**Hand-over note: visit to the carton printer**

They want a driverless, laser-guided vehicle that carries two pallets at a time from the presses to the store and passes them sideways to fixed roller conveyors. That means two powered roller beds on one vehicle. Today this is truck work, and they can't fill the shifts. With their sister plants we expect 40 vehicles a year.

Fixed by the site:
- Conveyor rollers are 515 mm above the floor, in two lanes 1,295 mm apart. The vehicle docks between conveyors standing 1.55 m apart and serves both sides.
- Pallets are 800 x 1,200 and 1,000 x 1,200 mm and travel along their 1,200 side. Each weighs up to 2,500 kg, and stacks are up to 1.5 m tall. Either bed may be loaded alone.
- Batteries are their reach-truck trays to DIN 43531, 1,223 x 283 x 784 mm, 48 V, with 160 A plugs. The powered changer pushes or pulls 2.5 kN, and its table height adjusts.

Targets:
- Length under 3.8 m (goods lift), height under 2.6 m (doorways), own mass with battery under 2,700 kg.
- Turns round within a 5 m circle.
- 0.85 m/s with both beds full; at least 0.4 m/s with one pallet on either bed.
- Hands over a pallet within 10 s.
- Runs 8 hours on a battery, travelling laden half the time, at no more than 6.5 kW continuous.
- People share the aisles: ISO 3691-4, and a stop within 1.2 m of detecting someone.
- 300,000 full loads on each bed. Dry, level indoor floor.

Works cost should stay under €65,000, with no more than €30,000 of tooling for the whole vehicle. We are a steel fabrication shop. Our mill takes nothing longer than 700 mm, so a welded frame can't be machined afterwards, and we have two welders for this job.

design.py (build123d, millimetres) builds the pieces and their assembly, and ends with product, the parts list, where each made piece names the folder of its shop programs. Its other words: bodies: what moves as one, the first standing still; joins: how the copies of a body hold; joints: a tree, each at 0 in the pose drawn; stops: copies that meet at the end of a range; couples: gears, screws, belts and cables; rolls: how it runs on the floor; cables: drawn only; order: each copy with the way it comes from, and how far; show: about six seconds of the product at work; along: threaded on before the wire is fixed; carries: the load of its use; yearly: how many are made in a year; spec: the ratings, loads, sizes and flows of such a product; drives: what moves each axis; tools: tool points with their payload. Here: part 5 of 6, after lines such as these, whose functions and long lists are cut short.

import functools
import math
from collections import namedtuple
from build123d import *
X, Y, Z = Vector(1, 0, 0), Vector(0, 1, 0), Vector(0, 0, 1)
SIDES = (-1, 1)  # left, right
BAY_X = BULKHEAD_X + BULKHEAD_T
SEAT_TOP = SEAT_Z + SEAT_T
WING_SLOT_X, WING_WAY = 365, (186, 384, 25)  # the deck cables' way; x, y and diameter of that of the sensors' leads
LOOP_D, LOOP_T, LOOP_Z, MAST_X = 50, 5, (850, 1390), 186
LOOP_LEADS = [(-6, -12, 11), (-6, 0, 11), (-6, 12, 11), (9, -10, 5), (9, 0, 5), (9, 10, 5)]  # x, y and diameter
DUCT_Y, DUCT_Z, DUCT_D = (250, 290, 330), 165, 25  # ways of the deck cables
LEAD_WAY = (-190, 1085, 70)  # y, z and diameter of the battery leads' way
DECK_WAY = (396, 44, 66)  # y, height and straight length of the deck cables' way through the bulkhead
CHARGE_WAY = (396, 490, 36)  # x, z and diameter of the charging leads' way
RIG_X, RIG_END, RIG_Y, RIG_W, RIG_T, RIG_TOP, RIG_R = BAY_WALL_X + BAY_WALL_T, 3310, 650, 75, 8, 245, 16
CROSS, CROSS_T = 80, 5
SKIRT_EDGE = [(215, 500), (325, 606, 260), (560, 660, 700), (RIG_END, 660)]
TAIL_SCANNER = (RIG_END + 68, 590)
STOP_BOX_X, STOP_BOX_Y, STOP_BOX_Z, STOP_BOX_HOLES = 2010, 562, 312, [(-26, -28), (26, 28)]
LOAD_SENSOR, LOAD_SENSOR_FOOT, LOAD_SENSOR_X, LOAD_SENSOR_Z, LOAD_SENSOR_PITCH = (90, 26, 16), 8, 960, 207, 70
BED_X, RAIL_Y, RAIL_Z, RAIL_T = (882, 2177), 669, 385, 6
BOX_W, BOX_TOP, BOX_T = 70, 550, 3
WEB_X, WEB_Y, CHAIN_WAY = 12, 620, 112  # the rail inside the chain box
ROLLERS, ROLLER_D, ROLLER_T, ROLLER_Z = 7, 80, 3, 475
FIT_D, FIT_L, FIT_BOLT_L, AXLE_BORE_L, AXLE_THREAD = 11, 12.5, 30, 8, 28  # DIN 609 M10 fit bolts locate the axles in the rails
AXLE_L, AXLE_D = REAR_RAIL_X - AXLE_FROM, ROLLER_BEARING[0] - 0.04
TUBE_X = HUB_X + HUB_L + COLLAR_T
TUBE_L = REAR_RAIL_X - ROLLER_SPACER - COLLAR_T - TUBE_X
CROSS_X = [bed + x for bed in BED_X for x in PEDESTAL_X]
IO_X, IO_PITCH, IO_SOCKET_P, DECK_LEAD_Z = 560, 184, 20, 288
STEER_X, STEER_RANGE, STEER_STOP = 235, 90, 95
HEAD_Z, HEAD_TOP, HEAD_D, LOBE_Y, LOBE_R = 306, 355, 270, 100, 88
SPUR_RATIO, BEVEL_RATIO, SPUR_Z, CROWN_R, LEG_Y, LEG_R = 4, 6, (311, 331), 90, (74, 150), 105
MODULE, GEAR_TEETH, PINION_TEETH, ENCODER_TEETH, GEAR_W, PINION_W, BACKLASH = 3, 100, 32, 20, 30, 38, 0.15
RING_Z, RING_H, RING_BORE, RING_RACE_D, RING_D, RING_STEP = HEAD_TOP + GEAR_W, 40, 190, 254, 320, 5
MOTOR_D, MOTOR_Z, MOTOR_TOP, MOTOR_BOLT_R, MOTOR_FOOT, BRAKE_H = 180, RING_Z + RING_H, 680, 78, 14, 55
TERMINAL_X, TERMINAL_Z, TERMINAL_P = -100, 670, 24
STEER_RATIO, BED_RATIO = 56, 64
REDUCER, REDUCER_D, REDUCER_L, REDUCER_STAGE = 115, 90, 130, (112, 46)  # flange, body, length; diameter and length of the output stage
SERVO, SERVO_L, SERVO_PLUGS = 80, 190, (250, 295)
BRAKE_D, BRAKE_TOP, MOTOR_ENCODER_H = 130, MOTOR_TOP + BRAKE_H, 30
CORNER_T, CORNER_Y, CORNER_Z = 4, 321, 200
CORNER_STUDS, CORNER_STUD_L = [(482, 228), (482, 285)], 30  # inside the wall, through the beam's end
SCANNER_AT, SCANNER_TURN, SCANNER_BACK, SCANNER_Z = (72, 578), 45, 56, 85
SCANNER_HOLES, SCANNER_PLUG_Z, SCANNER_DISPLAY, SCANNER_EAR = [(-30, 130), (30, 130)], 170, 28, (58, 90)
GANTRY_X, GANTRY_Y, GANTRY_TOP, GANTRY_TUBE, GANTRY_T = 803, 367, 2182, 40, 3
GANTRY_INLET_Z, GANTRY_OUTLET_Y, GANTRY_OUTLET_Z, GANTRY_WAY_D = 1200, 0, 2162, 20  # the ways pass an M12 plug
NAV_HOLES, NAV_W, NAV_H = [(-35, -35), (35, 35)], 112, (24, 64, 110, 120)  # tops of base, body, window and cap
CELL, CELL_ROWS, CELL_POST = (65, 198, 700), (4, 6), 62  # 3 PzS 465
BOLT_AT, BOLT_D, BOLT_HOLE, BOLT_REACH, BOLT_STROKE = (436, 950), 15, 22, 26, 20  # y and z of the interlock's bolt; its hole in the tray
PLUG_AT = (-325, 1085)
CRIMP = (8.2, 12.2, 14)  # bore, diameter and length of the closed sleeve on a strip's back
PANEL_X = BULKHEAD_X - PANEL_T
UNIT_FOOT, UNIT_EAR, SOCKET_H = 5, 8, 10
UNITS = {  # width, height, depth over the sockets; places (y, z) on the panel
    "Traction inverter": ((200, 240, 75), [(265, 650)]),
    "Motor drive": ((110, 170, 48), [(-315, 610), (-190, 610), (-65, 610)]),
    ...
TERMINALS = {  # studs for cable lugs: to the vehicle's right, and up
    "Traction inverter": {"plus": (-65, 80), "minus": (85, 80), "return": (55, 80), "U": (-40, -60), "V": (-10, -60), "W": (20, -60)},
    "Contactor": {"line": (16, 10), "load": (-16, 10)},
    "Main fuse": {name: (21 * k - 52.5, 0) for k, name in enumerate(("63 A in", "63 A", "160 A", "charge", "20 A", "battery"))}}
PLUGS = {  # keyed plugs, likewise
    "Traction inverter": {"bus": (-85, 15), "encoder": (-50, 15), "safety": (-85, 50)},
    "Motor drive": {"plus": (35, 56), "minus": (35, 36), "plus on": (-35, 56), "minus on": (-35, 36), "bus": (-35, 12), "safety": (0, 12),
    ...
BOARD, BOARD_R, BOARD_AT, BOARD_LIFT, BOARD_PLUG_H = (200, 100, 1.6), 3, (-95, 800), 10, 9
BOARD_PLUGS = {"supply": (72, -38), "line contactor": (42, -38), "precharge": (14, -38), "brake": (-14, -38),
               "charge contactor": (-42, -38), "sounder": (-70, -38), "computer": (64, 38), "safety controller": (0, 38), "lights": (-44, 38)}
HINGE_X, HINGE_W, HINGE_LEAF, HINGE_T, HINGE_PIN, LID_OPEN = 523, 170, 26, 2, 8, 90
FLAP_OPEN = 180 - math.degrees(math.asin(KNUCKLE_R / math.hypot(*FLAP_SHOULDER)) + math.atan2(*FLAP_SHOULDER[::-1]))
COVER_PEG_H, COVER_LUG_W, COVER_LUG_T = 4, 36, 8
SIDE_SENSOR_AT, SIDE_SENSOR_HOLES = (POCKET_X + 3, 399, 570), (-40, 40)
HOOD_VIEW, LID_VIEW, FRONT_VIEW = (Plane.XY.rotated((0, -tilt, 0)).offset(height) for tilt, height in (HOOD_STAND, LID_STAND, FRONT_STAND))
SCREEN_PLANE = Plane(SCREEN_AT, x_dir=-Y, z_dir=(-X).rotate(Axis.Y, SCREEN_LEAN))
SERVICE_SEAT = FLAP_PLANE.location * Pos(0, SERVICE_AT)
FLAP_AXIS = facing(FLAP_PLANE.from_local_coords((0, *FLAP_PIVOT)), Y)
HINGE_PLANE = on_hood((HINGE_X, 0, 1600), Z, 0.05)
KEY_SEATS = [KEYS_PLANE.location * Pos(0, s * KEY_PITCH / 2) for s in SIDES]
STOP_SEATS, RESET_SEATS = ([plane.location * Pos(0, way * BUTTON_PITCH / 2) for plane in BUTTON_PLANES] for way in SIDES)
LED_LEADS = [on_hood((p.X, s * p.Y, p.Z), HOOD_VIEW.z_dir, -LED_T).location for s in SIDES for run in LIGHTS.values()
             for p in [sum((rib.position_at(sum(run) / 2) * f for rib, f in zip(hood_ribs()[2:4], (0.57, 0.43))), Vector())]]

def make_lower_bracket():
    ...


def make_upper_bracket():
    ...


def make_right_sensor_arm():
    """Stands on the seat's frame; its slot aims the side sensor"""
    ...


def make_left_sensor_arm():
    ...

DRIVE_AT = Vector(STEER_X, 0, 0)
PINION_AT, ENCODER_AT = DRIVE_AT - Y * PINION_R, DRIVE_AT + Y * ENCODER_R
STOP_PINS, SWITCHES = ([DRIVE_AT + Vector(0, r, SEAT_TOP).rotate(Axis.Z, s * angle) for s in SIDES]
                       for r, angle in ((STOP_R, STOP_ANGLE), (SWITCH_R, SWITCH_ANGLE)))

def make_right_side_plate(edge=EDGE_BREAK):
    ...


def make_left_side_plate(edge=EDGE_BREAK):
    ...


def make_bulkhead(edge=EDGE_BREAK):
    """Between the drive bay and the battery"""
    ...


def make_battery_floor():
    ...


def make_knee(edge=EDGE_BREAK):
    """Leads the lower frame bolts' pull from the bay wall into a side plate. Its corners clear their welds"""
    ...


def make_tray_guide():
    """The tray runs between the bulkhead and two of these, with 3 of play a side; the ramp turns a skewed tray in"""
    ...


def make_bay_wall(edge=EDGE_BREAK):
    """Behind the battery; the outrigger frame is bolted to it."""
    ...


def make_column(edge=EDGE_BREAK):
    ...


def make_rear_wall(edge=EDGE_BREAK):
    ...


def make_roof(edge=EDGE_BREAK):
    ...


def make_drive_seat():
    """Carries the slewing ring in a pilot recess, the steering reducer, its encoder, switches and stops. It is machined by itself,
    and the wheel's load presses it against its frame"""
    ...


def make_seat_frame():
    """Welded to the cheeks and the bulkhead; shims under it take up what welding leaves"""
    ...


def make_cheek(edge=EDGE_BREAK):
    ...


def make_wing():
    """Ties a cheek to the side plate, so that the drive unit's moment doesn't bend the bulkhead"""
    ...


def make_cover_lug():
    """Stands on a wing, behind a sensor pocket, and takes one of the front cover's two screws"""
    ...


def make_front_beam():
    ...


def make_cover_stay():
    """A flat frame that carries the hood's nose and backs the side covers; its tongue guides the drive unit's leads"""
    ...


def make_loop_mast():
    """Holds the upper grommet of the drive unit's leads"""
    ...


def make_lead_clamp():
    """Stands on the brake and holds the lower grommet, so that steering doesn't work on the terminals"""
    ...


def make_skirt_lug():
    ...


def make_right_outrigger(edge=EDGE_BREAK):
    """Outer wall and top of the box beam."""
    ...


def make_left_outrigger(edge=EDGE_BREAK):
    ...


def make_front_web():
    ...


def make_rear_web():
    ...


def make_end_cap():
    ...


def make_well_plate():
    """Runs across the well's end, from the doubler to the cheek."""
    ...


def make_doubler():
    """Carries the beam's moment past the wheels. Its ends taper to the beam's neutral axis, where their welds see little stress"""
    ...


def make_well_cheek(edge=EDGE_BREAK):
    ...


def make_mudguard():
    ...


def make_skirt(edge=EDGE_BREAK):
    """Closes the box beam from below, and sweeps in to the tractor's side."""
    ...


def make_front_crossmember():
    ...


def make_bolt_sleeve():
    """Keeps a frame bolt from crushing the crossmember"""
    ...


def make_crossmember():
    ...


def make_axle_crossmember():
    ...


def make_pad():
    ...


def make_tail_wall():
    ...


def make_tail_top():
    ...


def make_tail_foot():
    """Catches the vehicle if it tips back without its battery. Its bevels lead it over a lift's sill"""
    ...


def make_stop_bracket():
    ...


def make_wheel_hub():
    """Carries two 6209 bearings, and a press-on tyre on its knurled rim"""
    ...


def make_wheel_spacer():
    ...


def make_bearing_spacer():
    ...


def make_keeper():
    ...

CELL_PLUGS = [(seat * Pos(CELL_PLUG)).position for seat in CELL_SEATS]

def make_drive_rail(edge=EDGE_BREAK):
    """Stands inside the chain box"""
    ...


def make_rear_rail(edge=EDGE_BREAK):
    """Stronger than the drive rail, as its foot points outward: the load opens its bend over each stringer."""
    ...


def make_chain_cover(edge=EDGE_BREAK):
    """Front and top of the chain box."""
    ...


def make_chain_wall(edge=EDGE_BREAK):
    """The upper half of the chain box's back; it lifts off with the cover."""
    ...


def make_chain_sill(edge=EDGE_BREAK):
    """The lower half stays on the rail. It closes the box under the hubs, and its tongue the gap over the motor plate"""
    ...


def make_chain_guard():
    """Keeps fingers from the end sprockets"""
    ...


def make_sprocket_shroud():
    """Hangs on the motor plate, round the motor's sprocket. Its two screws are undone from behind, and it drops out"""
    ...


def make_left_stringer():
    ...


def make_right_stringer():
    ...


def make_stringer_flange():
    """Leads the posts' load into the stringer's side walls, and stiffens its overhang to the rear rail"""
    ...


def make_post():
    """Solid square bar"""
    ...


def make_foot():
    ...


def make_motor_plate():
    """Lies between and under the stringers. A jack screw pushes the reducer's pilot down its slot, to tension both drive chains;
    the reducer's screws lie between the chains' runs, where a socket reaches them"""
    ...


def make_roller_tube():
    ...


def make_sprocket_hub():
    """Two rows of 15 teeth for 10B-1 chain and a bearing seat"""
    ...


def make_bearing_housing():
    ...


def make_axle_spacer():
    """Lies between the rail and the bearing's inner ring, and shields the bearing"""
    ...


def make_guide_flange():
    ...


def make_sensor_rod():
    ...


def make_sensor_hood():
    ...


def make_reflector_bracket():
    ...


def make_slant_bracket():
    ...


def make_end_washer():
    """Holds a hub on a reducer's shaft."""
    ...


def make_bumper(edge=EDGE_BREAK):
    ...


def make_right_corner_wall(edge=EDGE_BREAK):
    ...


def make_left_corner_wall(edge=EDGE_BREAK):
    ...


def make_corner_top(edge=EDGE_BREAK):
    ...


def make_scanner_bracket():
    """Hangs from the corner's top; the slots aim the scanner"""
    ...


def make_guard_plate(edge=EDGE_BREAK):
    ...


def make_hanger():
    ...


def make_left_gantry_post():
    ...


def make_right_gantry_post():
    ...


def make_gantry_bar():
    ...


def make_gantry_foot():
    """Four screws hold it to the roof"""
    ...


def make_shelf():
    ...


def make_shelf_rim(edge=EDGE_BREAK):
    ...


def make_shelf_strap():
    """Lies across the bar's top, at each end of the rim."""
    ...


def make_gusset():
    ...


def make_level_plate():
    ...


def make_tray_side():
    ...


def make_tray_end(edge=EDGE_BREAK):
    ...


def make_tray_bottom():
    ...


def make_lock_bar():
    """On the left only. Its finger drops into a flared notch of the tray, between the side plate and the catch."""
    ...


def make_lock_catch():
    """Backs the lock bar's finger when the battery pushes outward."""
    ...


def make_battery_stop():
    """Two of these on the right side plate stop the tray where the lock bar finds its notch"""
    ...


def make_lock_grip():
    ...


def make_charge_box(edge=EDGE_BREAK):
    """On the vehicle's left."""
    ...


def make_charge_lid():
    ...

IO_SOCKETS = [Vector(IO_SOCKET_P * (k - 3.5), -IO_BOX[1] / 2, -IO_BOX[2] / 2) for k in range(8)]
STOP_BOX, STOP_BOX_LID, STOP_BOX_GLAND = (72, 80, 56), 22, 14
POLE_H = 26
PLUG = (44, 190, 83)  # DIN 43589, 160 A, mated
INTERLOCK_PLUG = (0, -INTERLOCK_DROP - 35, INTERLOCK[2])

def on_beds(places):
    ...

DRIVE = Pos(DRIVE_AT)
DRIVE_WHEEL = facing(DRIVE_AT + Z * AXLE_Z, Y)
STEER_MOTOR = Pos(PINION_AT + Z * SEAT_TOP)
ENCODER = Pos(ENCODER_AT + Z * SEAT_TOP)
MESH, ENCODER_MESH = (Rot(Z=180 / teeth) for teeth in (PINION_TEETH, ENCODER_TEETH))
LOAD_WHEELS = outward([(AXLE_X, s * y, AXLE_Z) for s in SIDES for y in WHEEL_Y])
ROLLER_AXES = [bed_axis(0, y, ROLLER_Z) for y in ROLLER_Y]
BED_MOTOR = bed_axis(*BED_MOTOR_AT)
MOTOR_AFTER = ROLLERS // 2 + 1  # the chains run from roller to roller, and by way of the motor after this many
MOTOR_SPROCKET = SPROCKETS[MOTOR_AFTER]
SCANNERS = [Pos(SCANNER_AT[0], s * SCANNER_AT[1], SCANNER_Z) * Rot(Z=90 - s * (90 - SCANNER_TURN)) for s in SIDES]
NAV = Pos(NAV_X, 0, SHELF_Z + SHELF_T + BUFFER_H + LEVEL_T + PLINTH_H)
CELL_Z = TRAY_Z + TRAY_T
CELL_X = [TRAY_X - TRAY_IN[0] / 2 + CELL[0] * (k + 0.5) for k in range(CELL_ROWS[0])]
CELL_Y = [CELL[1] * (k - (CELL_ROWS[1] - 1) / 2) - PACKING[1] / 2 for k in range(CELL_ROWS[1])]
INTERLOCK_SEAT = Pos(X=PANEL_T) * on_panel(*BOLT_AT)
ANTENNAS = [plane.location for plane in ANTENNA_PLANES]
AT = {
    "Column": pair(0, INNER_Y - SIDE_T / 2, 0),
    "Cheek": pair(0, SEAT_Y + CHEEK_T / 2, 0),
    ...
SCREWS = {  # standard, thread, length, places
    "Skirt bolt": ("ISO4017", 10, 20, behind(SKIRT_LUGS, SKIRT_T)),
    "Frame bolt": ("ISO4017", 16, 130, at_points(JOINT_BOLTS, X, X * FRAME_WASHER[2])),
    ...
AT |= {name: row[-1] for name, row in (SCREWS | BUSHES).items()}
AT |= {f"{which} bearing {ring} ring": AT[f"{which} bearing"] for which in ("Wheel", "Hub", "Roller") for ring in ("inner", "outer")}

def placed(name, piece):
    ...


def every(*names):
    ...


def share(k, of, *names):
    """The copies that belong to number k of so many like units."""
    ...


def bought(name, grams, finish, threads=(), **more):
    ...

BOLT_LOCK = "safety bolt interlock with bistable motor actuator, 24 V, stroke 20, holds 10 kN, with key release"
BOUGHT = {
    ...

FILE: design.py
    "Cell": bought("lead-acid traction cell 2 V 3 PzS 465 Ah", 27400, "#1c1c1c plastic"),
    "Battery connector": bought("battery connector DIN 43589, 160 A, plug and socket", 650, "#303030 plastic"),
    "Battery interlock": bought(BOLT_LOCK, 650, "aluminium"), "Interlock bolt": bought(BOLT_LOCK, 70, "steel"),
    "Load sensor": bought("screw-on strain sensor, 250 um/m, 24 V, 4 to 20 mA, with M12 plug", 130, "steel"),
    "Traction inverter": bought("AC motor inverter 48 V 250 A with safe torque off", 3600, "#202428 plastic"),
    "Motor drive": bought("servo drive 48 V 50 A peak with safe torque off, CAN", 800, "#202428 plastic"),
    "Converter": bought("DC converter 48 to 24 V 15 A with on-off input", 850, "aluminium"),
    "Contactor": bought("DC contactor 200 A, coil 24 V, with mirror contact", 650, "#d8d4c8 plastic"),
    "Precharge unit": bought("precharge unit 48 V: relay with 24 V coil and resistor 15 ohm 100 W", 320, "aluminium"),
    "Main fuse": bought("fuse holder with strip fuses 160 A, 63 A and 20 A", 300, "#303030 plastic"),
    "Computer": bought("navigation computer with WLAN, 24 V 25 W", 1500, "aluminium"),
    "Safety controller": bought("safety controller PL e, 24 V", 600, "#e0c020 plastic"),
    "Sounder": bought("sounder 24 V 3 W", 150, "#303030 plastic")}

BEDS, ALL_ROLLERS = ("front bed", "rear bed"), 2 * ROLLERS
ROLLER_NAMES = [f"{bed} roller {k + 1}" for bed in BEDS for k in range(ROLLERS)]
WHEEL_NAMES = [f"{side} {which} load wheel" for side in ("left", "right") for which in ("outer", "inner")]
SIDE_WAYS = list(zip(("Left", "Right"), (-Y, Y)))

BODIES = {
    "frame": ["Bulkhead-1"],
    "drive unit": every("Gearbox", "Traction stator", "Brake", "Motor encoder", "Inner slewing ring", "Steering gear", "Gear screw",
                        "Motor screw", "Lead clamp", "Lead clamp screw") + ["Loop grommet-1"],
    "drive wheel": every("Wheel shaft", "Drive rim", "Drive tyre", "Wheel bolt"),
    "layshaft": every("Layshaft"),
    "traction rotor": every("Traction rotor", "Input pinion", "Key"),
    "steering pinion": every("Steering shaft", "Steering pinion") + share(2, 3, "End washer", "Hub screw", "Reducer key"),
    "steering rotor": every("Steering rotor"),
    "encoder pinion": every("Encoder shaft", "Encoder pinion", "Pinion pin"),
    **{name: share(k, 4, "Wheel hub", "Load tyre", "Wheel bearing outer ring") for k, name in enumerate(WHEEL_NAMES)},
    **{bed: share(k, 2, "Bed shaft", "Motor sprocket") + share(k, 3, "End washer", "Hub screw", "Reducer key") for k, bed in enumerate(BEDS)},
    **{f"{bed} rotor": share(k, 2, "Bed rotor") for k, bed in enumerate(BEDS)},
    **{name: share(k, ALL_ROLLERS, "Roller tube", "Sprocket hub", "Bearing housing", "Guide flange", "Hub bearing outer ring",
                   "Roller bearing outer ring") for k, name in enumerate(ROLLER_NAMES)},
    "interlock": every("Interlock bolt"),
    "flap": every("Flap"),
    "lid": every("Lid", "Lid leaf") + share(1, 2, "Hinge screw", "Hinge nut")}


def joined(how, firsts, seconds):
    """Each of the first copies with its even share of the second."""
    return [[firsts[k * len(firsts) // len(seconds)], second, how] for k, second in enumerate(seconds)]


def by_side(name):
    return every(f"Left {name}", f"Right {name}")


def beds_sides(name):
    return [f"{side} {name}-{bed}" for bed in (1, 2) for side in ("Left", "Right")]


LENSES = by_side("front lens") + by_side("rear lens")
# MAG fillets; the rollers' ends are welded all round. Doubler and well cheek are held on a jig bar through their bores,
# with a gauge block between them, while the well is welded. The chain sills are stitched on, and a draw cord is laid in the gantry
# before its mitres are closed. The knees get fillets of 5 on both faces. Each stringer's flange is welded on all round, with the grooves
# under the tube's corners filled, and the pair is then straightened; the posts get fillets of 10 across the stringer and 6 along it.
WELDS = [
    (every("Bulkhead"), every("Battery floor", "Cheek", "Wing", "Seat frame", "Cover stay") + by_side("side plate")),
    (every("Wing"), every("Cheek")), (every("Wing"), by_side("side plate")), (every("Wing"), every("Cover lug")),
    (every("Bay wall"), every("Battery floor", "Tray guide", "Column", "Roof") + by_side("side plate")),
    *((plates, every("Knee")) for plates in (every("Bulkhead"), every("Bay wall"), by_side("side plate"))),
    (every("Battery floor"), by_side("side plate")), (every("Rear wall"), every("Column", "Roof")),
    (every("Roof"), every("Column") + by_side("side plate")), (every("Seat frame"), every("Cheek")), (every("Front beam"), every("Cheek")),
    (every("Column"), by_side("side plate")), (every("Right side plate"), every("Battery stop")),
    (every("Left side plate"), every("Lock catch")), (by_side("corner wall"), every("Corner stud")),
    (every("Cover stay"), by_side("side plate") + every("Loop mast")), (by_side("side plate"), every("Skirt lug")), (["Crossmember-4"], every("Tail wall")),
    *(pairs for k, web in enumerate(("Front web", "Rear web"))
      for pairs in ((every(web), every("Skirt")), (every(web), share(k, 2, "Well plate")))),
    *((by_side("outrigger"), every(name)) for name in ("Front web", "Rear web", "Doubler", "Skirt", "Tail wall", "Stop bracket")),
    *((by_side("outrigger"), share(k, 2, name)) for name in ("End cap", "Well plate") for k in (0, 1)),
    *((every(name), share(k, 2, "Well plate")) for name in ("Well cheek", "Doubler") for k in (0, 1)),
    (every("Doubler"), every("Skirt")), (every("Skirt"), every("Tail foot")), (every("Well cheek"), every("Mudguard")),
    (every("Tail wall"), every("Tail top")),
    *(([member], every("Front web")) for member in ("Front crossmember-1", "Crossmember-1", "Crossmember-2")),
    *(([member], every("Rear web")) for member in ("Crossmember-3", "Crossmember-4")), (every("Axle crossmember"), every("Well cheek")),
    (["Crossmember-1", "Crossmember-2", "Axle crossmember-1", "Crossmember-3"], every("Pad")),
    (every("Front crossmember"), every("Bolt sleeve")), (every("Foot"), every("Post")),
    (beds_sides("stringer"), every("Stringer flange")),
    *(([every("Stringer flange")[k // 4 * 2 + k % 2]], [post]) for k, post in enumerate(every("Post"))),
    (every("Motor plate"), beds_sides("stringer")),
    (every("Roller tube"), every("Sprocket hub")), (every("Roller tube"), every("Bearing housing")),
    (every("Roller tube"), every("Guide flange")), (every("Drive rail"), every("Chain sill")),
    (every("Chain cover"), every("Chain wall")), (every("Chain cover"), every("Chain guard")), (every("Sensor hood"), every("Sensor rod")),
    (by_side("corner wall"), every("Corner top")), (every("Corner top"), every("Scanner bracket")), (every("Guard plate"), every("Hanger")),
    (every("Gantry foot"), by_side("gantry post")), (every("Gantry bar"), by_side("gantry post") + every("Shelf", "Gusset", "Shelf rim")),
    (every("Shelf"), every("Shelf rim", "Gusset")), (every("Gantry bar"), every("Shelf strap")),
    (every("Tray bottom"), every("Tray side", "Tray end")), *(([side], every("Tray end")) for side in every("Tray side")),
    (every("Lock bar"), every("Lock grip")), (every("Charge box"), every("Charge lid"))]
PRESSED = [
    (every("Wheel hub"), every("Load tyre")), (every("Wheel hub"), every("Wheel bearing outer ring")),
    (every("Sprocket hub"), every("Hub bearing outer ring")), (every("Bearing housing"), every("Roller bearing outer ring")),
    (every("Encoder pinion"), every("Pinion pin")), (every("Encoder shaft"), every("Pinion pin")), (every("Flap seat"), every("Flap pin")),
    (by_side("side cover"), every("Cover stud")), (every("Left side cover", "Charge box"), every("Clinch nut")),
    (every("Sprocket shroud"), every("Shroud nut")), (beds_sides("stringer"), every("Tube plug"))]
SNAPPED = [
    (every("Lead clamp", "Loop mast"), every("Loop grommet")), (every("Cover stay"), every("Stay bush")),
    (every("Front crossmember"), every("Yoke bush")),
    (every("Crossmember", "Axle crossmember"), every("Duct bush")), (by_side("gantry post") + every("Gantry bar"), every("Gantry bush")),
    (every("Chain cover"), every("Photocell bush")), (every("Bulkhead"), ["Battery bush-1", "Deck bush-1"]),
    (["Wing-2"], ["Deck bush-2"]), (every("Wing"), every("Wing bush")),
    (every("Left side plate"), every("Charging bush"))]
BRAZED = [(every("Contact strip"), every("Crimp sleeve"))]
CLAMPED = [(["Tray side-1", "Tray side-1", "Tray end-1"], every("Tray clip"))]
BONDED = [  # methacrylate; the lenses and LED tapes with silicone
    (by_side("hood lug"), every("Lug sleeve")), (by_side("pocket"), every("Pocket sleeve")),
    (every("Hood"), every("Bezel", "Flap seat", "Finger cup", "Nose lug") + by_side("hood lug") + LENSES),
    (LENSES, by_side("front LED tape") + by_side("rear LED tape")),
    (every("Front cover"), every("Lower bracket", "Upper bracket") + by_side("pocket"))]
RESTING = [(every("Tray bottom"), every("Cell", "Side packing", "End packing")),
           *(([slide], every("Tray bottom")) for slide in every("Slide"))]


def hinge(name, on, place, way=None, moves=None, **more):
    return {"name": name, "type": "hinge", "on": on, "moves": moves or name, "at": list(place.position),
            "axis": list(way or Plane(place).z_dir), **more}


JOINTS = [
    hinge("steering", "frame", DRIVE * Pos(Z=RING_Z + RING_H / 2), moves="drive unit", range=[-STEER_RANGE, STEER_RANGE]),
    hinge("traction", "drive unit", DRIVE_WHEEL, moves="drive wheel"),
    hinge("layshaft", "drive unit", DRIVE * Pos(0, LOBE_Y, SPUR_Z[0])), hinge("traction rotor", "drive unit", DRIVE * Pos(Z=MOTOR_Z)),
    hinge("steering pinion", "frame", STEER_MOTOR), hinge("steering rotor", "frame", STEER_MOTOR * Pos(Z=REDUCER_L)),
    hinge("encoder pinion", "frame", ENCODER),
    *(hinge(name, "frame", place, Y) for name, place in zip(WHEEL_NAMES, LOAD_WHEELS)),
    *(hinge(bed + part, "frame", place * Pos(Z=z)) for bed, place in zip(BEDS, on_beds([BED_MOTOR]))
      for part, z in (("", 0), (" rotor", REDUCER_L))),
    *(hinge(name, "frame", place * Pos(Z=TUBE_X + TUBE_L / 2)) for name, place in zip(ROLLER_NAMES, on_beds(ROLLER_AXES))),
    {"name": "interlock", "type": "slide", "on": "frame", "moves": "interlock", "at": list(INTERLOCK_SEAT.position), "axis": list(-X),
     "range": [0, BOLT_STROKE]},
    hinge("flap", "frame", FLAP_AXIS, range=[0, FLAP_OPEN], holds_by="hand"),
    hinge("lid", "frame", HINGE_PLANE.location * Pos(Z=HINGE_PIN / 2), Y, range=[0, LID_OPEN], holds_by=every("Fixed leaf", "Lid leaf"))]


def chain_drives(b):
    """From the motor outward, both ways."""
    stations = list(zip(ROLLER_NAMES[b * ROLLERS:], share(b, 2, "Sprocket hub")))
    stations.insert(MOTOR_AFTER, (BEDS[b], f"Motor sprocket-{b + 1}"))
    pairs = [(stations[k], stations[k + 1]) if k < MOTOR_AFTER else (stations[k + 1], stations[k]) for k in range(ROLLERS)]
    couples = [{"follows": driven[0], "drive": driver[0], "between": [driven[1], driver[1]], "belt": chain}
               for (driven, driver), chain in zip(pairs, share(b, 2, "Chain"))]
    return couples[:MOTOR_AFTER][::-1] + couples[MOTOR_AFTER:]


def geared(follows, drive, ratio, *between, **more):
    return {"follows": follows, "drive": drive, "ratio": ratio, "between": list(between), **more}


COUPLES = [
    geared("layshaft", "traction", BEVEL_RATIO, "Layshaft-1", "Wheel shaft-1", unit=True),
    geared("traction rotor", "layshaft", -SPUR_RATIO, "Input pinion-1", "Layshaft-1", unit=True),
    *(geared(name, "steering", -GEAR_TEETH / teeth, f"{name.capitalize()}-1", "Steering gear-1")
      for name, teeth in (("steering pinion", PINION_TEETH), ("encoder pinion", ENCODER_TEETH))),
    geared("steering rotor", "steering pinion", STEER_RATIO, "Steering rotor-1", "Steering shaft-1", unit=True),
    *(geared(f"{bed} rotor", bed, BED_RATIO, f"Bed rotor-{k + 1}", f"Bed shaft-{k + 1}", unit=True) for k, bed in enumerate(BEDS)),
    *chain_drives(0), *chain_drives(1)]


def put(copies, way=None, travel=None, **more):
    return {"put": [copies] if isinstance(copies, str) else copies, **({"from": list(way), "travel": travel} if way else {}), **more}


def group(name, steps, way, travel):
    return [{"group": name, "steps": steps}, put("@" + name, way, travel)]


def fit(copies, travel=None, way=1):
    """Each goes in along its own axis; those that lie alike make one step."""
    steps = {}
    for copy in copies:
        name, number = copy.rsplit("-", 1)
        axis = tuple(round(c * way, 5) for c in Plane(AT[name][int(number) - 1]).z_dir)
        steps.setdefault((name, axis), []).append(copy)
    return [put(like, axis, travel or SCREWS[name][2] + 3) for (name, axis), like in steps.items()]


def from_sides(copies, travel, way=1):
    """The first half from the left, the second from the right."""
    return [put(copies[k * len(copies) // 2:(k + 1) * len(copies) // 2], side * way, travel) for k, (_, side) in enumerate(SIDE_WAYS)]


def load_wheel(k):
    hub, out = f"Wheel hub-{k + 1}", Plane(LOAD_WHEELS[k]).z_dir
    rings = list(zip(share(k, 4, "Wheel bearing inner ring"), share(k, 4, "Wheel bearing outer ring")))
    steps = [put(hub), put(f"Load tyre-{k + 1}", out, 70), put(list(rings[0]), -out, 30), put(f"Bearing spacer-{k + 1}", out, 50),
             put(list(rings[1]), out, 30)]
    return [*group(WHEEL_NAMES[k], steps, -out, 140), put(f"Wheel spacer-{k + 1}", -out, 80)]


def twin_wheels(k):
    return group(f"{SIDE_WAYS[k][0].lower()} wheels", [put(f"Wheel sleeve-{k + 1}"), *load_wheel(2 * k), *load_wheel(2 * k + 1)], -Z, 260)


def outer_wall(k):
    """The doubler is welded on all round, while the wall lies open on the bench."""
    side, way = SIDE_WAYS[k]
    return group(f"{side.lower()} outer wall", [put(f"{side} outrigger-1"), put(f"Doubler-{k + 1}", -way, 80)], way, 90)


def drive_unit():
    """Built on the bench under its seat, with the steering; it is lifted into the frame as one."""
    seat = [put("Drive seat-1"), put(every("Stop pin"), -Z, 20), *fit(every("Stop pin screw")), put(every("Limit switch"), -Z, 120),
            *fit(every("Switch nut"), 25)]
    motor = [put(every("Traction stator", "Traction rotor", "Brake", "Motor encoder")), put("Key-1", X, 10)]
    return group("drive unit", [
        put(every("Gearbox", "Input pinion", "Layshaft", "Wheel shaft")), put(every("Drive rim", "Drive tyre"), -Y, 200),
        *fit(every("Wheel bolt")),
        put("Steering gear-1", Z, 80), put(every("Inner slewing ring", "Outer slewing ring"), Z, 50), *fit(every("Gear screw")),
        *group("seat", seat, Z, 150), *fit(every("Ring screw")), *group("traction motor", motor, Z, 80), *fit(every("Motor screw"), 260),
        put("Lead clamp-1", X, 90), *fit(every("Lead clamp screw")), *fit(["Loop grommet-1"], 15),
        put(every("Steering reducer", "Steering shaft", "Steering stator", "Steering rotor"), Z, 125), *fit(every("Reducer screw"), 340),
        put("Reducer key-3", Plane(MESH).x_dir, 10), put("Steering pinion-1", -Z, 60), put("End washer-3", -Z, 10), *fit(["Hub screw-3"]),
        put("Encoder pinion-1", Y, 70), put(every("Angle encoder", "Encoder shaft"), Z, 95), *fit(every("Encoder screw")),
        *fit(every("Pinion pin"), 30)], -Z, 800)


def roller(k):
    own = lambda *names: share(k, ALL_ROLLERS, *names)
    ends = list(zip((-X, X), own("Guide flange"), own("Sprocket hub", "Bearing housing"),
                    *(own(f"Hub bearing {ring} ring", f"Roller bearing {ring} ring") for ring in ("inner", "outer")), own("Axle spacer")))
    steps = [put(own("Roller tube")), *(put(copy, way, 30) for way, flange, hub, *_ in ends for copy in (flange, hub)),
             put(own("Roller axle"), X, AXLE_L + 10)]
    return group(ROLLER_NAMES[k], steps + [put(copies, way, 30) for way, _, _, inner, outer, spacer in ends
                                           for copies in ([inner, outer], spacer)], Z, 170)


def roller_bed(b):
    """The chains are tensioned by the jack screw before the reducer's screws are tightened."""
    own, bed = lambda *names: share(b, 2, *names), BEDS[b]
    key_way = Plane(MOTOR_SPROCKET).x_dir
    heads = [step for k, (hood, rod, cell) in enumerate(zip(own("Sensor hood"), own("Sensor rod"), own("Photocell")))
             for step in group(f"{bed} photocell {k + 1}",
                               [put(hood), put(rod, -Z, 70), put(cell, Z, 100), *fit(share(3 * b + k, 6, "Photocell screw"))], Z, 60)]
    nuts = [put(own("Rail nut")[2 * k:2 * k + 2], path=[[0, 0, -20], [70 * way, 0, 0]]) for k, way in enumerate(SIDES)]
    box = [put(own("Chain cover")), put(own("Chain guard"), X, 70), put(own("Chain wall"), X, 20), put(own("Sensor clamp"), -X, 20),
           *fit(own("Clamp screw"))]
    stringers = [step for (side, way), flange in zip(SIDE_WAYS, own("Stringer flange"))
                 for step in group(f"{bed} {side.lower()} stringer", [put(own(f"{side} stringer")), put(flange, -Z, 20)], way, 40)]
    return group(bed, [
        put(own("Motor plate")), *stringers, put(own("Post"), -Z, 20), put(own("Foot"), -Z, 20),
        *group(f"{bed} drive rail", [put(own("Drive rail")), put(own("Chain sill"), X, 20)], Z, 20),
        put(own("Rear rail"), Z, 20), *fit(own("Rail bolt")), *nuts, *fit(own("Tube plug"), 15),
        put(own("Bed reducer", "Bed shaft", "Bed stator", "Bed rotor"), X, 80), *fit(own("Motor washer"), 8), *fit(own("Bed motor screw")),
        *group(f"{bed} jack", [put(own("Jack screw")), put(own("Jack nut"), -Z, 35)], Z, 35),
        put(f"Reducer key-{b + 1}", key_way, 10),
        put(own("Motor sprocket"), -X, 60), put(f"End washer-{b + 1}", -X, 10), *fit([f"Hub screw-{b + 1}"]),
        *(step for k in range(ROLLERS) for step in roller(b * ROLLERS + k)), *fit(own("Axle screw"), FIT_BOLT_L + 3),
        *(put(chain, in_place="wound") for chain in own("Chain")),
        *group(f"{bed} chain box", box, Z, 180),
        *fit(own("Chain cover screw")), *fit(own("Photocell bush"), 10),
        *heads, *fit(own("Rod set screw"), 12),
        put(own("Reflector bracket", "Slant bracket"), X, 20), *fit(own("Stem screw")), put(own("Reflector"), Z, 100),
        *fit(own("Reflector screw")),
        put(own("IO box"), -Y, 20), *fit(own("IO box screw"))], Z, 450)


def shroud(b):
    """Goes on last, from under the vehicle, as it does in service."""
    steps = [put(f"Sprocket shroud-{b + 1}"), *fit(share(b, 2, "Shroud nut"), 10)]
    return group(f"{BEDS[b]} shroud", steps, -Z, 300)


def corner(k):
    side, way = SIDE_WAYS[k]
    own = lambda name: share(k, 2, name)
    steps = [put(own("Corner top")), put(own("Scanner bracket"), -Z, 20), put(f"{side} corner wall-1", -Z, 170),
             *fit(own("Corner stud"), 5), put(own("Front scanner"), -Z, 150), *fit(own("Front scanner screw"))]
    return [{"group": f"{side.lower()} corner", "steps": steps},
            put(f"@{side.lower()} corner", path=[[-CORNER_STUD_L - 1, 0, 0], list(way * 200)])]


def side_sensor(k):
    side = SIDE_WAYS[k][0]
    steps = [put(f"{side} sensor arm-1"), put(f"Side sensor-{k + 1}", -X, 20), *fit(share(k, 2, "Side sensor screw"))]
    return group(f"{side.lower()} sensor", steps, Z, 20)


def side_cover_steps(k):
    side, way = SIDE_WAYS[k]
    return group(f"{side.lower()} cover", [put(f"{side} side cover-1"), *fit(share(k, 2, "Cover stud"), 25, -1),
                                           *(fit(share(0, 2, "Clinch nut"), 10) if k == 0 else [])], way, 80)


HOOD_UP = HOOD_VIEW.z_dir
# The frames stand on trestles until the wheels and the drive unit are in. For service, towing or a fuse, the front cover comes off alone:
# a 5 mm key reaches its two screws from the front, through the sensor pockets, and it is lifted off its four pegs.
ORDER = [
    put("Bulkhead-1"), put("Battery floor-1", X, 20), *group("bay wall", [put("Bay wall-1"), put(every("Tray guide"), -X, 20)], X, 20),
    put(every("Column"), Z, 900), put("Rear wall-1", X, 20), put("Roof-1", Z, 60),
    *from_sides(by_side("side plate"), 80), put("Seat frame-1", -X, 330), put(every("Cheek"), -X, 420), put("Front beam-1", -X, 20),
    put(every("Wing"), -Z, 300), put(every("Cover lug"), Z, 20), put("Cover stay-1", Z, 500), put("Loop mast-1", Z, 20),
    put(every("Knee"), -Z, 30), put(every("Skirt lug"), -Z, 20), put(every("Battery stop"), Y, 20), put("Lock catch-1", -Y, 20),
    *group("outrigger frame", [
        put("Front crossmember-1"), *fit(every("Bolt sleeve"), 112), put(every("Crossmember", "Axle crossmember"), Z, 100),
        *from_sides(every("Well cheek"), 20), *from_sides(every("Front web", "Rear web")[::2] + every("Front web", "Rear web")[1::2], 20),
        put(every("Well plate", "End cap"), Z, 160), *outer_wall(0), *outer_wall(1),
        put(every("Skirt"), -Z, 20), put(every("Mudguard", "Pad", "Stop bracket"), Z, 80),
        put(every("Tail wall"), X, 20), put(every("Tail top"), Z, 20), put(every("Tail foot"), -Z, 20)], X, 600),
    *fit(every("Frame washer"), 8), *fit(every("Frame bolt", "Skirt bolt")), *fit(every("Yoke bush"), 104), *fit(every("Duct bush"), 85),
    *fit(every("Battery bush", "Wing bush", "Charging bush", "Stay bush") + ["Loop grommet-2"], 20),
    put("Deck bush-1", path=[[20, 0, 0], [0, -200, 0], [0, 0, -150]]), put("Deck bush-2", path=[[0, 0, 140], [-500, 0, 0]]),
    put(every("Slide"), Z, 20), *fit(every("Slide screw")), *fit(every("Load sensor"), 20), *fit(every("Load sensor screw")),
    *twin_wheels(0), *twin_wheels(1), *fit(every("Wheel pin"), 200), *fit(every("Keeper"), 20), *fit(every("Keeper screw")),
    *drive_unit(), *fit(every("Seat screw")),
    *side_sensor(0), *side_sensor(1), *fit(every("Arm washer"), 8), *fit(every("Arm screw")),
    {"group": "electrics", "steps": [put("Panel-1"), put(every(*UNITS), -X, 20), *fit(every("Unit screw")), *fit(every("Board spacer"), 10),
                                     put("Relay board-1", -X, 20), *fit(every("Board screw"))]},
    put("@electrics", path=[[-4, 0, 0], [0, 0, 660]]), *fit(every("Panel screw")),
    *roller_bed(0), *roller_bed(1), *fit(every("Foot bolt")), *shroud(0), *shroud(1), *fit(every("Shroud screw")),
    *from_sides([copy for k in (0, 1) for copy in share(k, 2, "Stop box", "Stop box button")], 60), *fit(every("Stop box screw")),
    put(every("Rear scanner"), X, 120), *fit(every("Rear scanner screw")),
    *from_sides(every("Left safety edge", "Left edge rail", "Right safety edge", "Right edge rail"), 60), *fit(every("Edge screw")),
    *group("guard", [put("Guard plate-1"), put(every("Hanger"), Z, 20)], -Z, 180), *fit(every("Hanger screw")),
    put("Bumper-1", -X, 20), *fit(every("Bumper screw")), *corner(0), *corner(1), *fit(every("Corner screw")),
    put(every("Corner nut"), path=[[18, 0, 0], [0, 0, -110], [-100, 0, 0]]),
    *group("gantry", [
        put("Gantry bar-1"), put(by_side("gantry post"), -Z, 60), put(every("Gantry foot"), -Z, 20), put("Shelf-1", -X, 20),
        put("Shelf rim-1", -X, 20), put(every("Gusset", "Shelf strap"), Z, 60)], Z, 60),
    *fit(every("Gantry screw")), *fit(every("Gantry bush"), 10), put(every("Levelling buffer"), Z, 60),
    *group("laser", [put("Level plate-1"), put("Plinth-1", Z, 20),
                     put(every("Laser base", "Laser body", "Laser window", "Laser cap"), Z, 20), *fit(every("Laser screw"))], Z, 60),
    *fit(every("Levelling screw")),
    put("Battery connector-1", X, 20), *fit(every("Connector screw")),
    *group("battery", [
        put("Tray bottom-1"), put("Tray side-1", -X, 20), put("Tray side-2", X, 20), *from_sides(every("Tray end"), 60),
        *(put(copy, Z, 790) for copy in every("End packing", "Side packing", "Cell")), *fit(every("Tray clip"), 25)], -Y, 1150),
    *group("lock", [put("Lock bar-1"), put("Lock grip-1", -Y, 20)], Z, 40), *fit(every("Lock screw")),
    put(every("Battery interlock", "Interlock bolt"), -X, 40), *fit(every("Interlock screw")),
    *side_cover_steps(0), *side_cover_steps(1), *(put(share(k, 2, "Cover nut"), path=[[0, -70 * s, 0], [-700, 0, 0]])
            for k, s in enumerate(SIDES)),
    *group("charging box", [put("Charge box-1"), *fit(share(1, 2, "Clinch nut"), 10), put("Charge lid-1", -Z, 20),
                            put("Charge lid-2", Z, 20)], -Y, 40), *fit(every("Charge box screw")),
    put("Insulator-1", -Y, 20), *fit(every("Insulator screw")),
    *(step for k in (1, 2) for step in group(f"strip {k}", [put(f"Contact strip-{k}"), put(f"Crimp sleeve-{k}", Y, 10)], -Y, 20)),
    *fit(every("Strip screw")),
    *fit(every("Cover peg")),
    *group("hood", [
        put("Hood-1"), put(by_side("hood lug") + every("Nose lug", "Finger cup"), -HOOD_UP, 60), *fit(every("Lug sleeve"), 20),
        put("Bezel-1", SCREEN_PLANE.z_dir, 80), put("Display-1", -SCREEN_PLANE.z_dir, 20), *fit(every("Display screw")),
        put(LENSES + by_side("button plate") + every("Flap seat", "Key panel"), HOOD_UP, 20),
        put(by_side("front LED tape") + by_side("rear LED tape"), -HOOD_UP, 20),
        *fit(every("Power button", "Key button", "Stop button", "Reset button", "Service socket"), 60), *fit(every("Ring nut"), 55),
        *fit(every("Flap"), 20), *fit(every("Flap pin"), 40), *fit(every("Antenna"), 20),
        *fit(every("Antenna nut"), 16),
        put("Lid-1", HOOD_UP, 20), put(every("Fixed leaf", "Lid leaf"), Z, 20), *fit(every("Hinge screw")), *fit(every("Hinge nut"), 10)],
           Z, 480),
    *(put(share(k, 2, "Hood screw"), path=[[0, -30 * s, 0], [0, 0, -200], [400, 0, 0]]) for k, s in enumerate(SIDES)),
    {"group": "front", "steps": [
        put("Front cover-1"), put(by_side("pocket"), -X, 100), put(every("Pocket sleeve"), X, 20),
        put(every("Lower bracket", "Upper bracket"), X, 20)]},
    put("@front", path=[[0, 0, COVER_PEG_H + 0.3], [-150, 0, 0]]), *fit(every("Cover washer", "Cover screw"), 100)]

# ======== Harness ========

# In the drive bay the leads are tied into bundles; each is drawn by itself, up to its plug or stud
BEND = 3.4  # radius of a cable's bends, in diameters


def cable(d, *corners, finish="black rubber", turning=0):
    """Straights through the corners, with rounded bends; the last so many corners turn with the drive unit."""
    points = [Vector(c) for c in corners]
    ways = [(b - a).normalized() for a, b in zip(points, points[1:])]
    body = lambda k: "drive unit" if k >= len(points) - turning else "frame"
    stations = [(0, points[0], ways[0])]
    for k, (a, b) in enumerate(zip(ways, ways[1:]), 1):
        reach = BEND * d * math.tan(math.radians(a.get_angle(b) / 2))
        stations += [(k, points[k] - a * reach, a), (k, points[k] + b * reach, b)] if reach > 0.1 else [(k, points[k], a)]
    stations.append((len(ways), points[-1], ways[-1]))
    return {"d": d, "finish": finish, "through": [[body(k), [round(c, 1) for c in p], [round(c, 3) for c in way]]
            for k, p, way in stations]}


def socket(name, which, number=0):
    """A stud or a plug on a unit of the panel."""
    (_, _, deep), places = UNITS[name]
    across, up = (TERMINALS.get(name, {}) | PLUGS.get(name, {}))[which]
    return Vector(PANEL_X - deep, places[number][0] + across, places[number][1] + up)


fuse, inverter, drive, converter, contactor, precharge, computer, safety = (functools.partial(socket, name) for name in (
    "Main fuse", "Traction inverter", "Motor drive", "Converter", "Contactor", "Precharge unit", "Computer", "Safety controller"))


def board_plug(name):
    return (AT["Relay board"][0] * Pos(*BOARD_PLUGS[name], BOARD[2] + BOARD_PLUG_H)).position


def stand_off(d, point):
    """The corner in front of a socket, clear of the shallow units."""
    return Vector(min(point.X, computer("bus").X) - (BEND + 1.1) * d, point.Y, point.Z)


def patch(d, a, b, **more):
    return cable(d, a, stand_off(d, a), stand_off(d, b), b, **more)


def lead(d, corners, to, **more):
    return cable(d, *corners, stand_off(d, to), to, **more)


def crossing(d, a, b, x=330, **more):
    """From socket to socket, in front of the deep units."""
    return lead(d, [a, (x, a.Y, a.Z), (x, (a.Y + b.Y) / 2, (a.Z + b.Z) / 2)], b, **more)


def steered(k, source, *ends, **more):
    """Arches over the mast, and twists on the steering axis between the two grommets. ends: about that axis."""
    (x, y, d), (low, high) = LOOP_LEADS[k], LOOP_Z
    ahead, arch = stand_off(d, source), high + 50
    return cable(d, source, ahead, (ahead.X, ahead.Y, arch), *((STEER_X + x, y, z) for z in (arch, high, low)),
                 *(DRIVE_AT + Vector(p) for p in ends), turning=1 + len(ends), **more)


def down_from(place, depth):
    return [(place * Pos(Z=-depth)).position, (place * Pos(Z=-depth - 35)).position]


def to_deck(start, lane, y, z, until):
    """From under a unit, round the drive seat, through the wing, under the battery and through the crossmembers."""
    x, drop, deck = WING_SLOT_X + 7.5 * (lane - 2), DECK_WAY[0] + 15 * (lane - 2), RIG_TOP - CROSS / 2 + z - DUCT_Z
    return [start, (start.X, start.Y, 497), (x, start.Y + 80, 497), (x, drop, 497), (x, drop, z), (560, drop, z), (690, y, z),
            (RIG_X + 125, y, z), (CROSS_X[0] - 60, y, deck), (until, y, deck)]


def bed_motor_leads(b):
    plugs = [(on_beds([BED_MOTOR])[b] * Pos(SERVO / 2 + 14, 0, at)).position for at in SERVO_PLUGS]
    return [cable(d, drive(which, b), *to_deck(stand_off(d, drive(which, b)), 2 * b + k, DUCT_Y[b], DUCT_Z + dz, plug.X),
                  (plug.X, DUCT_Y[b], plug.Z), plug, finish=finish)
            for k, (plug, (d, which, dz, finish)) in enumerate(zip(plugs, ((9, "motor", -4, MOTOR_LEAD), (6, "feedback", 5, "black rubber"))))]


def load_sensor_lead(k):
    """Along the first crossmember, and forward beside the input modules' cable."""
    s, plug = SIDES[k], (AT["Load sensor"][k] * Pos(Z=LOAD_SENSOR[2] + SOCKET_H)).position
    face, x, y, z = CROSS_X[0] - CROSS / 2 - 6, WING_SLOT_X - 13, DECK_WAY[0] + 5 - 7 * s, DUCT_Z + 7 * s
    return lead(5, [plug, plug - Y * s * 40, (face, plug.Y - s * 80, z), (face, DUCT_Y[2], z), (690, DUCT_Y[2], z), (560, y, z), (x, y, z),
                    (x, y, 520), (330, y, 620), (330, y, 920), (330, 140, 920)], safety(f"wheel load {k + 1}"))


def io_socket(b, k):
    """The last two corners of a lead that comes up into an input module."""
    plug = AT["IO box"][b].position + IO_SOCKETS[k] - Z * SOCKET_H
    return [(plug.X, plug.Y, DECK_LEAD_Z), plug]


def photocell_lead(b, k):
    """Down into the chain box, and along the gap between its cover and the rail."""
    plug, gap = CELL_PLUGS[k] + X * BED_X[b], BED_X[b] + (BOX_T + WEB_X) / 2
    back, y = math.copysign(40, plug.Y), 330 + 6 * k
    return cable(4, plug, (plug.X, plug.Y, 537), (gap, plug.Y - back, 537), (gap, plug.Y - 2 * back, 537),
                 (gap, plug.Y - 2 * back, 400 + 5 * k), (gap, y, 400 + 5 * k), (gap, y, DECK_LEAD_Z), (gap + 300, y, DECK_LEAD_Z),
                 *io_socket(b, k))


def cell_poles():
    """In series, up one row of cells and down the next."""
    row = [y + s * CELL_POST for y in CELL_Y for s in SIDES]
    return [Vector(x, y, CELL_Z + CELL[2] + POLE_H) for k, x in enumerate(CELL_X) for y in row[::-1 if k % 2 else 1]]


def cell_link(a, b):
    way = (b - a).normalized() * 13
    return cable(12, a + way - Z * 12, b - way - Z * 12)


POLES, RED, MOTOR_LEAD = cell_poles(), "red rubber", "#e07818 rubber"
PLUG_X, (PLUG_FROM, PLUG_TO), PLUG_LOW, PLUG_HIGH = BAY_X + PLUG[0] / 2, (PLUG_AT[0] + s * PLUG[1] / 2
        for s in SIDES), PLUG_AT[1] - 14, PLUG_AT[1] + 14
STRIP_BACKS = [(crimp * Pos(Z=CRIMP[2])).position for crimp in AT["Crimp sleeve"]]
LASER_PLUG = (NAV * Pos(NAV_W / 2 + SOCKET_H, 0, NAV_H[0] / 2)).position
SCANNER_LEAD = [(SCANNERS[1] * Pos(0, -SCANNER_BACK + CORNER_T / 2 - out, SCANNER_PLUG_Z)).position for out in (0, 36)]
INTERLOCK_LEAD = (INTERLOCK_SEAT * Pos(INTERLOCK_PLUG) * Pos(Z=SOCKET_H)).position
from_strip = lambda p, z: [p, (p.X, -566, p.Z), (CHARGE_WAY[0], -526, z), (CHARGE_WAY[0], -450, z), (300, -440, z + 60)]

# 48 V, 465 Ah, both poles insulated from the frame: battery, connector (the isolator), 160 A fuse, line contactor, traction inverter
#   (100 A rated, 250 A for seconds; 35 mm2). Behind the contactor the 63 A fuse feeds the three drives (20 A rated, 50 A peak; 10 mm2).
#   Drive 1 and 2 run the beds' motors and brakes, drive 3 the steering motor with its two limit switches. All return to the inverter's minus.
# 48 V precharge, 3.2 A: 20 A fuse, relay and 15 ohm, past the line contactor. It closes with the stop relays; the safety controller shuts
#   the contactor 1.5 s later, when the 20 mF of the four power stages are full, and only if its mirror contact showed it open before.
# 48 V charging, 100 A: each strip has a contactor of its own, so both are dead unless the vehicle charges; plus goes on through the 160 A
#   fuse. The two coils hang behind the stop relays, and the safety controller switches them, at standstill only. It reads both mirror
#   contacts, and lets the vehicle move only if both show open.
# 24 V, 15 A: the converter, on the 20 A fuse ahead of the contactor, stays on while the power button is latched; travel needs a code on
#   the display. It feeds the relay board (10 A fuse), and this the computer (display, laser, antennas, key button, hand control) and the
#   safety controller (scanners, side sensors, edges, buttons, angle encoder, the motor encoder's second output, input modules, load
#   sensors, battery interlock).
# The board switches precharge, the three contactors, the traction brake, lights and sounder; its 47 V clamps let a coil drop in about 50 ms.
# Each stop button opens both channels of the safety controller. This has the inverter stop on a watched ramp, within the tyre's grip and
#   still steered (stop category 1). At standstill, or at once if the ramp is missed, it takes the torque off inverter and drives, each by
#   a two-channel lead that also keeps its logic on 24 V, and drops the board's two stop relays, so the precharge, all three contactors and
#   the brake. A wheel that the brake locks reads as standing, so the scanners' fields then keep their size for 2 s.
# The two load sensors, a channel each, weigh the drive wheel at standstill before each move, and are zeroed whenever the beds are empty:
#   13.6 kN empty, 14.2 with both beds full, 5.7 with 2500 kg on the rear bed alone. If both read 9 kN or more: 0.85 m/s and a ramp of
#   0.45 m/s2. Otherwise, or with a sensor fault: 0.5 m/s and 0.4 m/s2.
# The battery puts 6.1 kN on the drive wheel. The interlock lets it go only if both sensors read 9 kN or more, so at least 2.9 kN stay on
#   the wheel without it; the vehicle moves only with the bolt home.
CABLES = [
    *(cell_link(a, b) for a, b in zip(POLES[1::2], POLES[2::2])),
    cable(11, POLES[0], POLES[0] + Z * 42, (POLES[0].X, -460, 989), (PLUG_X, -460, PLUG_LOW), (PLUG_X, PLUG_FROM, PLUG_LOW)),
    cable(11, POLES[-1], POLES[-1] + Z * 42, (POLES[-1].X, -470, 989), (540, -468, 1010), (PLUG_X, -460, PLUG_HIGH),
          (PLUG_X, PLUG_FROM, PLUG_HIGH)),
    lead(11, [(PLUG_X, PLUG_TO, PLUG_HIGH), (PLUG_X, LEAD_WAY[0], PLUG_HIGH), (331, LEAD_WAY[0], PLUG_HIGH), (331, 335, PLUG_HIGH)],
         fuse("battery"), finish=RED),
    lead(11, [(PLUG_X, PLUG_TO, PLUG_LOW), (PLUG_X, LEAD_WAY[0], PLUG_LOW), (310, LEAD_WAY[0], PLUG_LOW), (310, 350, PLUG_LOW)],
         inverter("minus")),
    patch(11, fuse("160 A"), contactor("line"), finish=RED), patch(11, contactor("load"), inverter("plus"), finish=RED),
    patch(11, fuse("charge"), contactor("line", 1), finish=RED),
    lead(11, [*from_strip(STRIP_BACKS[1], CHARGE_WAY[1] + 7), (300, -400, 900), (300, -60, 900)], contactor("load", 1), finish=RED),
    lead(11, [*from_strip(STRIP_BACKS[0], CHARGE_WAY[1] - 7), (285, -400, 915), (285, 0, 970)], contactor("load", 2)),
    patch(11, contactor("line", 2), inverter("return")),
    patch(7, contactor("load"), fuse("63 A in"), finish=RED),
    lead(7, [fuse("63 A"), (314, fuse("63 A").Y, fuse("63 A").Z), (314, 60, 720)], drive("plus", 2), finish=RED),
    lead(7, [inverter("return"), (310, inverter("return").Y, inverter("return").Z), (318, 100, 700)], drive("minus", 2)),
    *(patch(7, drive(f"{pole} on", k + 1), drive(pole, k), finish=finish) for k in (0, 1)
      for pole, finish in (("plus", RED), ("minus", "black rubber"))),
    crossing(5, fuse("20 A"), converter("plus"), 324, finish=RED), crossing(5, fuse("20 A"), precharge("line"), finish=RED),
    patch(5, precharge("load"), inverter("plus"), finish=RED),
    patch(5, converter("minus"), drive("minus on")), patch(6, converter("out"), board_plug("supply")),
    patch(6, board_plug("computer"), computer("supply")), patch(7, board_plug("safety controller"), safety("board")),
    *(crossing(4, board_plug(name), to) for name, to in (
        ("line contactor", contactor("coil")), *(("charge contactor", contactor("coil", k)) for k in (1, 2)),
        ("precharge", precharge("coil")), ("sounder", socket("Sounder", "supply")))),
    *(crossing(4, safety(f"mirror contact {k + 1}"), contactor("mirror contact", k)) for k in range(3)),
    lead(6, [INTERLOCK_LEAD, INTERLOCK_LEAD - X * 36, (316, 200, 1000)], safety("interlock")),
    patch(5, computer("safety"), safety("computer")), patch(5, computer("bus"), drive("bus")),
    *(patch(5, drive("bus on", k), drive("bus", k + 1)) for k in (0, 1)), patch(5, drive("bus on", 2), inverter("bus")),
    crossing(6, safety("inverter"), inverter("safety")), *(patch(6, safety(f"drive {k + 1}"), drive("safety", k)) for k in range(3)),
    *(steered(k, inverter(phase), (*LOOP_LEADS[k][:2], 805), (TERMINAL_X, y, 765), (TERMINAL_X, y, TERMINAL_Z), finish=MOTOR_LEAD)
      for k, (phase, y) in enumerate(zip("UVW", (-TERMINAL_P, 0, TERMINAL_P)))),
    steered(3, board_plug("brake"), (*LOOP_LEADS[3][:2], 815), (-20, -48, 790), (-20, -48, BRAKE_TOP)),
    *(steered(k, source, (*LOOP_LEADS[k][:2], BRAKE_TOP + MOTOR_ENCODER_H + SOCKET_H))
      for k, source in ((4, safety("travel")), (5, inverter("encoder")))),
    *(lead(d, [plug, plug - Y * 45, (320, plug.Y - 45, plug.Z - 70)], drive(which, 2))
      for d, at, which in zip((9, 6), SERVO_PLUGS, ("motor", "feedback"))
      for plug in [PINION_AT + Vector(0, -SERVO / 2 - 14, SEAT_TOP + at)]),
    lead(5, [ENCODER_AT + Z * (SEAT_TOP + 56), ENCODER_AT + Z * 900, (320, 60, 930)], safety("steering angle")),
    lead(4, [SWITCHES[0] + Z * 6, SWITCHES[0] + Z * 50, (352, -50, 502)], drive("limits", 2)),
    lead(4, [SWITCHES[1] + Z * 6, SWITCHES[1] + Z * 60, (150, -270, 512), (330, -270, 512), (352, -100, 512)], drive("limits", 2)),
    *bed_motor_leads(0), *bed_motor_leads(1), *(load_sensor_lead(k) for k in (0, 1)),
    cable(7, safety("deck"), stand_off(7, safety("deck")), (338, 120, 910), (338, 400, 910), (338, 400, 700),
          *to_deck(safety("deck"), 4, DUCT_Y[2], DUCT_Z, 1380)[3:], *io_socket(0, 3)),
    cable(7, *io_socket(0, 7)[::-1], (1600, DUCT_Y[2], 205), (2660, DUCT_Y[2], 205), *io_socket(1, 3)),
    *(photocell_lead(b, k) for b in (0, 1) for k in range(3)),
    *(cable(5, (STOP_BOX_X, s * (STOP_BOX_Y - STOP_BOX_GLAND), STOP_BOX_Z), (STOP_BOX_X, s * 520, STOP_BOX_Z), (1940, s * 568, 215),
            (1788, s * 568, 215), (1788, 310 + 6 * s, 215), (1788, 310 + 6 * s, DECK_LEAD_Z), *io_socket(0, 4 + (s > 0))) for s in SIDES),
    *(cable(6, (TAIL_SCANNER[0], s * (TAIL_SCANNER[1] - 49), 215), (TAIL_SCANNER[0], s * 480, 215), (3345, s * 400, 205), (3345, y, 205),
            (2860, y, 205), *io_socket(1, 5 + (s > 0))) for s, y in zip(SIDES, DUCT_Y[1:])),
    *(lead(d, [*((x, s * y, z) for x, y, z in corners), (corners[-1][0], s * corners[-1][1], 935), (320, s * 150, 960)], safety(f"{name} {s}"))
      for s in SIDES for name, d, corners in (
        ("edge", 4, [(*SKIRT_EDGE[0], 68), (185, 470, 68), (WING_WAY[0] + 4, WING_WAY[1], 90)]),
        ("scanner", 6, [*SCANNER_LEAD, (88, 466, 255), (96, 390, 255), (WING_WAY[0] - 3, WING_WAY[1], 255)]),
        ("side sensor", 5, [SIDE_SENSOR_AT, (185, *SIDE_SENSOR_AT[1:])]))),
    lead(6, [LASER_PLUG, (760, 0, LASER_PLUG.Z), (760, 0, GANTRY_OUTLET_Z), (GANTRY_X, 0, GANTRY_OUTLET_Z),
             (GANTRY_X, GANTRY_Y, GANTRY_OUTLET_Z), (GANTRY_X + 5, GANTRY_Y, GANTRY_INLET_Z), (345, GANTRY_Y, GANTRY_INLET_Z),
             (345, -162, 1150)], computer("laser")),
    *(lead(d, [*down_from(seat, depth), (345, to.Y, 1190)], to) for d, seat, depth, to in (
        (4, KEY_SEATS[0], 52, converter("on")), (4, KEY_SEATS[1], 52, computer("key")), (6, SERVICE_SEAT, 52, computer("hand control")),
        (7, SCREEN_PLANE.location * Pos(X=60), 34, computer("display")),
        *((4, seat, 16, computer(f"antenna {s}")) for s, seat in zip(SIDES, ANTENNAS)))),
    *(lead(5, [*down_from(seat, 52), (345, to.Y, 1210)], to) for name, seats in (("stop", STOP_SEATS), ("reset", RESET_SEATS))
      for s, seat in zip(SIDES, seats) for to in [safety(f"{name} {s}")]),
    *(lead(4, [*down_from(seat, 0), (340, -60, 1230)], board_plug("lights")) for seat in LED_LEADS)]

if __name__ == "__main__":
    assembly = Compound(children=[
        *placed("Right side plate", make_right_side_plate()),  # Right side plate
        *placed("Left side plate", make_left_side_plate()),  # Left side plate
        *placed("Bulkhead", make_bulkhead()),  # Bulkhead
        *placed("Battery floor", make_battery_floor()),  # Battery floor
        *placed("Bay wall", make_bay_wall()),  # Bay wall
        *placed("Column", make_column()),  # Column
        *placed("Rear wall", make_rear_wall()),  # Rear wall
        *placed("Roof", make_roof()),  # Roof
        *placed("Drive seat", make_drive_seat()),  # Drive seat
        *placed("Cheek", make_cheek()),  # Cheek
        *placed("Wing", make_wing()),  # Wing
        *placed("Knee", make_knee()),  # Knee
        *placed("Cover lug", make_cover_lug()),  # Cover lug
        *placed("Tray guide", make_tray_guide()),  # Tray guide
        *placed("Front beam", make_front_beam()),  # Front beam
        *placed("Cover stay", make_cover_stay()),  # Cover stay
        *placed("Seat frame", make_seat_frame()),  # Seat frame
        *placed("Loop mast", make_loop_mast()),  # Loop mast
        *placed("Battery stop", make_battery_stop()),  # Battery stop
        *placed("Lock catch", make_lock_catch()),  # Lock catch
        *placed("Right outrigger", make_right_outrigger()),  # Right outrigger
        *placed("Left outrigger", make_left_outrigger()),  # Left outrigger
        *placed("Front web", make_front_web()),  # Front web
        *placed("Rear web", make_rear_web()),  # Rear web
        *placed("End cap", make_end_cap()),  # End cap
        *placed("Well plate", make_well_plate()),  # Well plate
        *placed("Doubler", make_doubler()),  # Doubler
        *placed("Well cheek", make_well_cheek()),  # Well cheek
        *placed("Skirt", make_skirt()),  # Skirt
        *placed("Front crossmember", make_front_crossmember()),  # Front crossmember
        *placed("Crossmember", make_crossmember()),  # Crossmember
        *placed("Axle crossmember", make_axle_crossmember()),  # Axle crossmember
        *placed("Pad", make_pad()),  # Pad
        *placed("Left stringer", make_left_stringer()),  # Left stringer
        *placed("Right stringer", make_right_stringer()),  # Right stringer
        *placed("Stringer flange", make_stringer_flange()),  # Stringer flange
        *placed("Post", make_post()),  # Post
        *placed("Foot", make_foot()),  # Foot
        *placed("Motor plate", make_motor_plate()),  # Motor plate
        *placed("Skirt lug", make_skirt_lug()),  # Skirt lug
        *placed("Reflector bracket", make_reflector_bracket()),  # Reflector bracket
        *placed("Slant bracket", make_slant_bracket()),  # Slant bracket
        *placed("Bolt sleeve", make_bolt_sleeve()),  # Bolt sleeve
        *placed("Mudguard", make_mudguard()),  # Mudguard
        *placed("Tail wall", make_tail_wall()),  # Tail wall
        *placed("Tail top", make_tail_top()),  # Tail top
        *placed("Tail foot", make_tail_foot()),  # Tail foot
        *placed("Stop bracket", make_stop_bracket()),  # Stop bracket
        *placed("Bumper", make_bumper()),  # Bumper
        *placed("Right corner wall", make_right_corner_wall()),  # Right corner wall
        *placed("Left corner wall", make_left_corner_wall()),  # Left corner wall
        *placed("Corner top", make_corner_top()),  # Corner top
        *placed("Scanner bracket", make_scanner_bracket()),  # Scanner bracket
        *placed("Left gantry post", make_left_gantry_post()),  # Left gantry post
        *placed("Right gantry post", make_right_gantry_post()),  # Right gantry post
        *placed("Gantry bar", make_gantry_bar()),  # Gantry bar
        *placed("Gantry foot", make_gantry_foot()),  # Gantry foot
        *placed("Shelf", make_shelf()),  # Shelf
        *placed("Shelf rim", make_shelf_rim()),  # Shelf rim
        *placed("Shelf strap", make_shelf_strap()),  # Shelf strap
        *placed("Gusset", make_gusset()),  # Gusset
        *placed("Level plate", make_level_plate()),  # Level plate
        *placed("Tray side", make_tray_side()),  # Tray side
        *placed("Tray end", make_tray_end()),  # Tray end
        *placed("Tray bottom", make_tray_bottom()),  # Tray bottom
        *placed("Lock bar", make_lock_bar()),  # Lock bar
        *placed("Lock grip", make_lock_grip()),  # Lock grip
        *placed("Charge box", make_charge_box()),  # Charge box
        *placed("Charge lid", make_charge_lid()),  # Charge lid
        *placed("Sensor hood", make_sensor_hood()),  # Sensor hood
        *placed("Sensor rod", make_sensor_rod()),  # Sensor rod
        *placed("Guard plate", make_guard_plate()),  # Guard plate
        *placed("Hanger", make_hanger()),  # Hanger
        *placed("Drive rail", make_drive_rail()),  # Drive rail
        *placed("Rear rail", make_rear_rail()),  # Rear rail
        *placed("Chain cover", make_chain_cover()),  # Chain cover
        *placed("Chain wall", make_chain_wall()),  # Chain wall
        *placed("Chain sill", make_chain_sill()),  # Chain sill
        *placed("Chain guard", make_chain_guard()),  # Chain guard
        *placed("Sprocket shroud", make_sprocket_shroud()),  # Sprocket shroud
        *placed("Right sensor arm", make_right_sensor_arm()),  # Right sensor arm
        *placed("Left sensor arm", make_left_sensor_arm()),  # Left sensor arm
        *placed("Lead clamp", make_lead_clamp()),  # Lead clamp
        *placed("Roller tube", make_roller_tube()),  # Roller tube
        *placed("Bearing housing", make_bearing_housing()),  # Bearing housing
        *placed("Guide flange", make_guide_flange()),  # Guide flange
        *placed("Axle spacer", make_axle_spacer()),  # Axle spacer
        *placed("Keeper", make_keeper()),  # Keeper
        *placed("Wheel spacer", make_wheel_spacer()),  # Wheel spacer
        *placed("Bearing spacer", make_bearing_spacer()),  # Bearing spacer
        *placed("End washer", make_end_washer()),  # End washer
        *placed("Lower bracket", make_lower_bracket()),  # Lower bracket
        *placed("Upper bracket", make_upper_bracket()),  # Upper bracket
        *placed("Sprocket hub", make_sprocket_hub()),  # Sprocket hub
        *placed("Wheel hub", make_wheel_hub()),  # Wheel hub
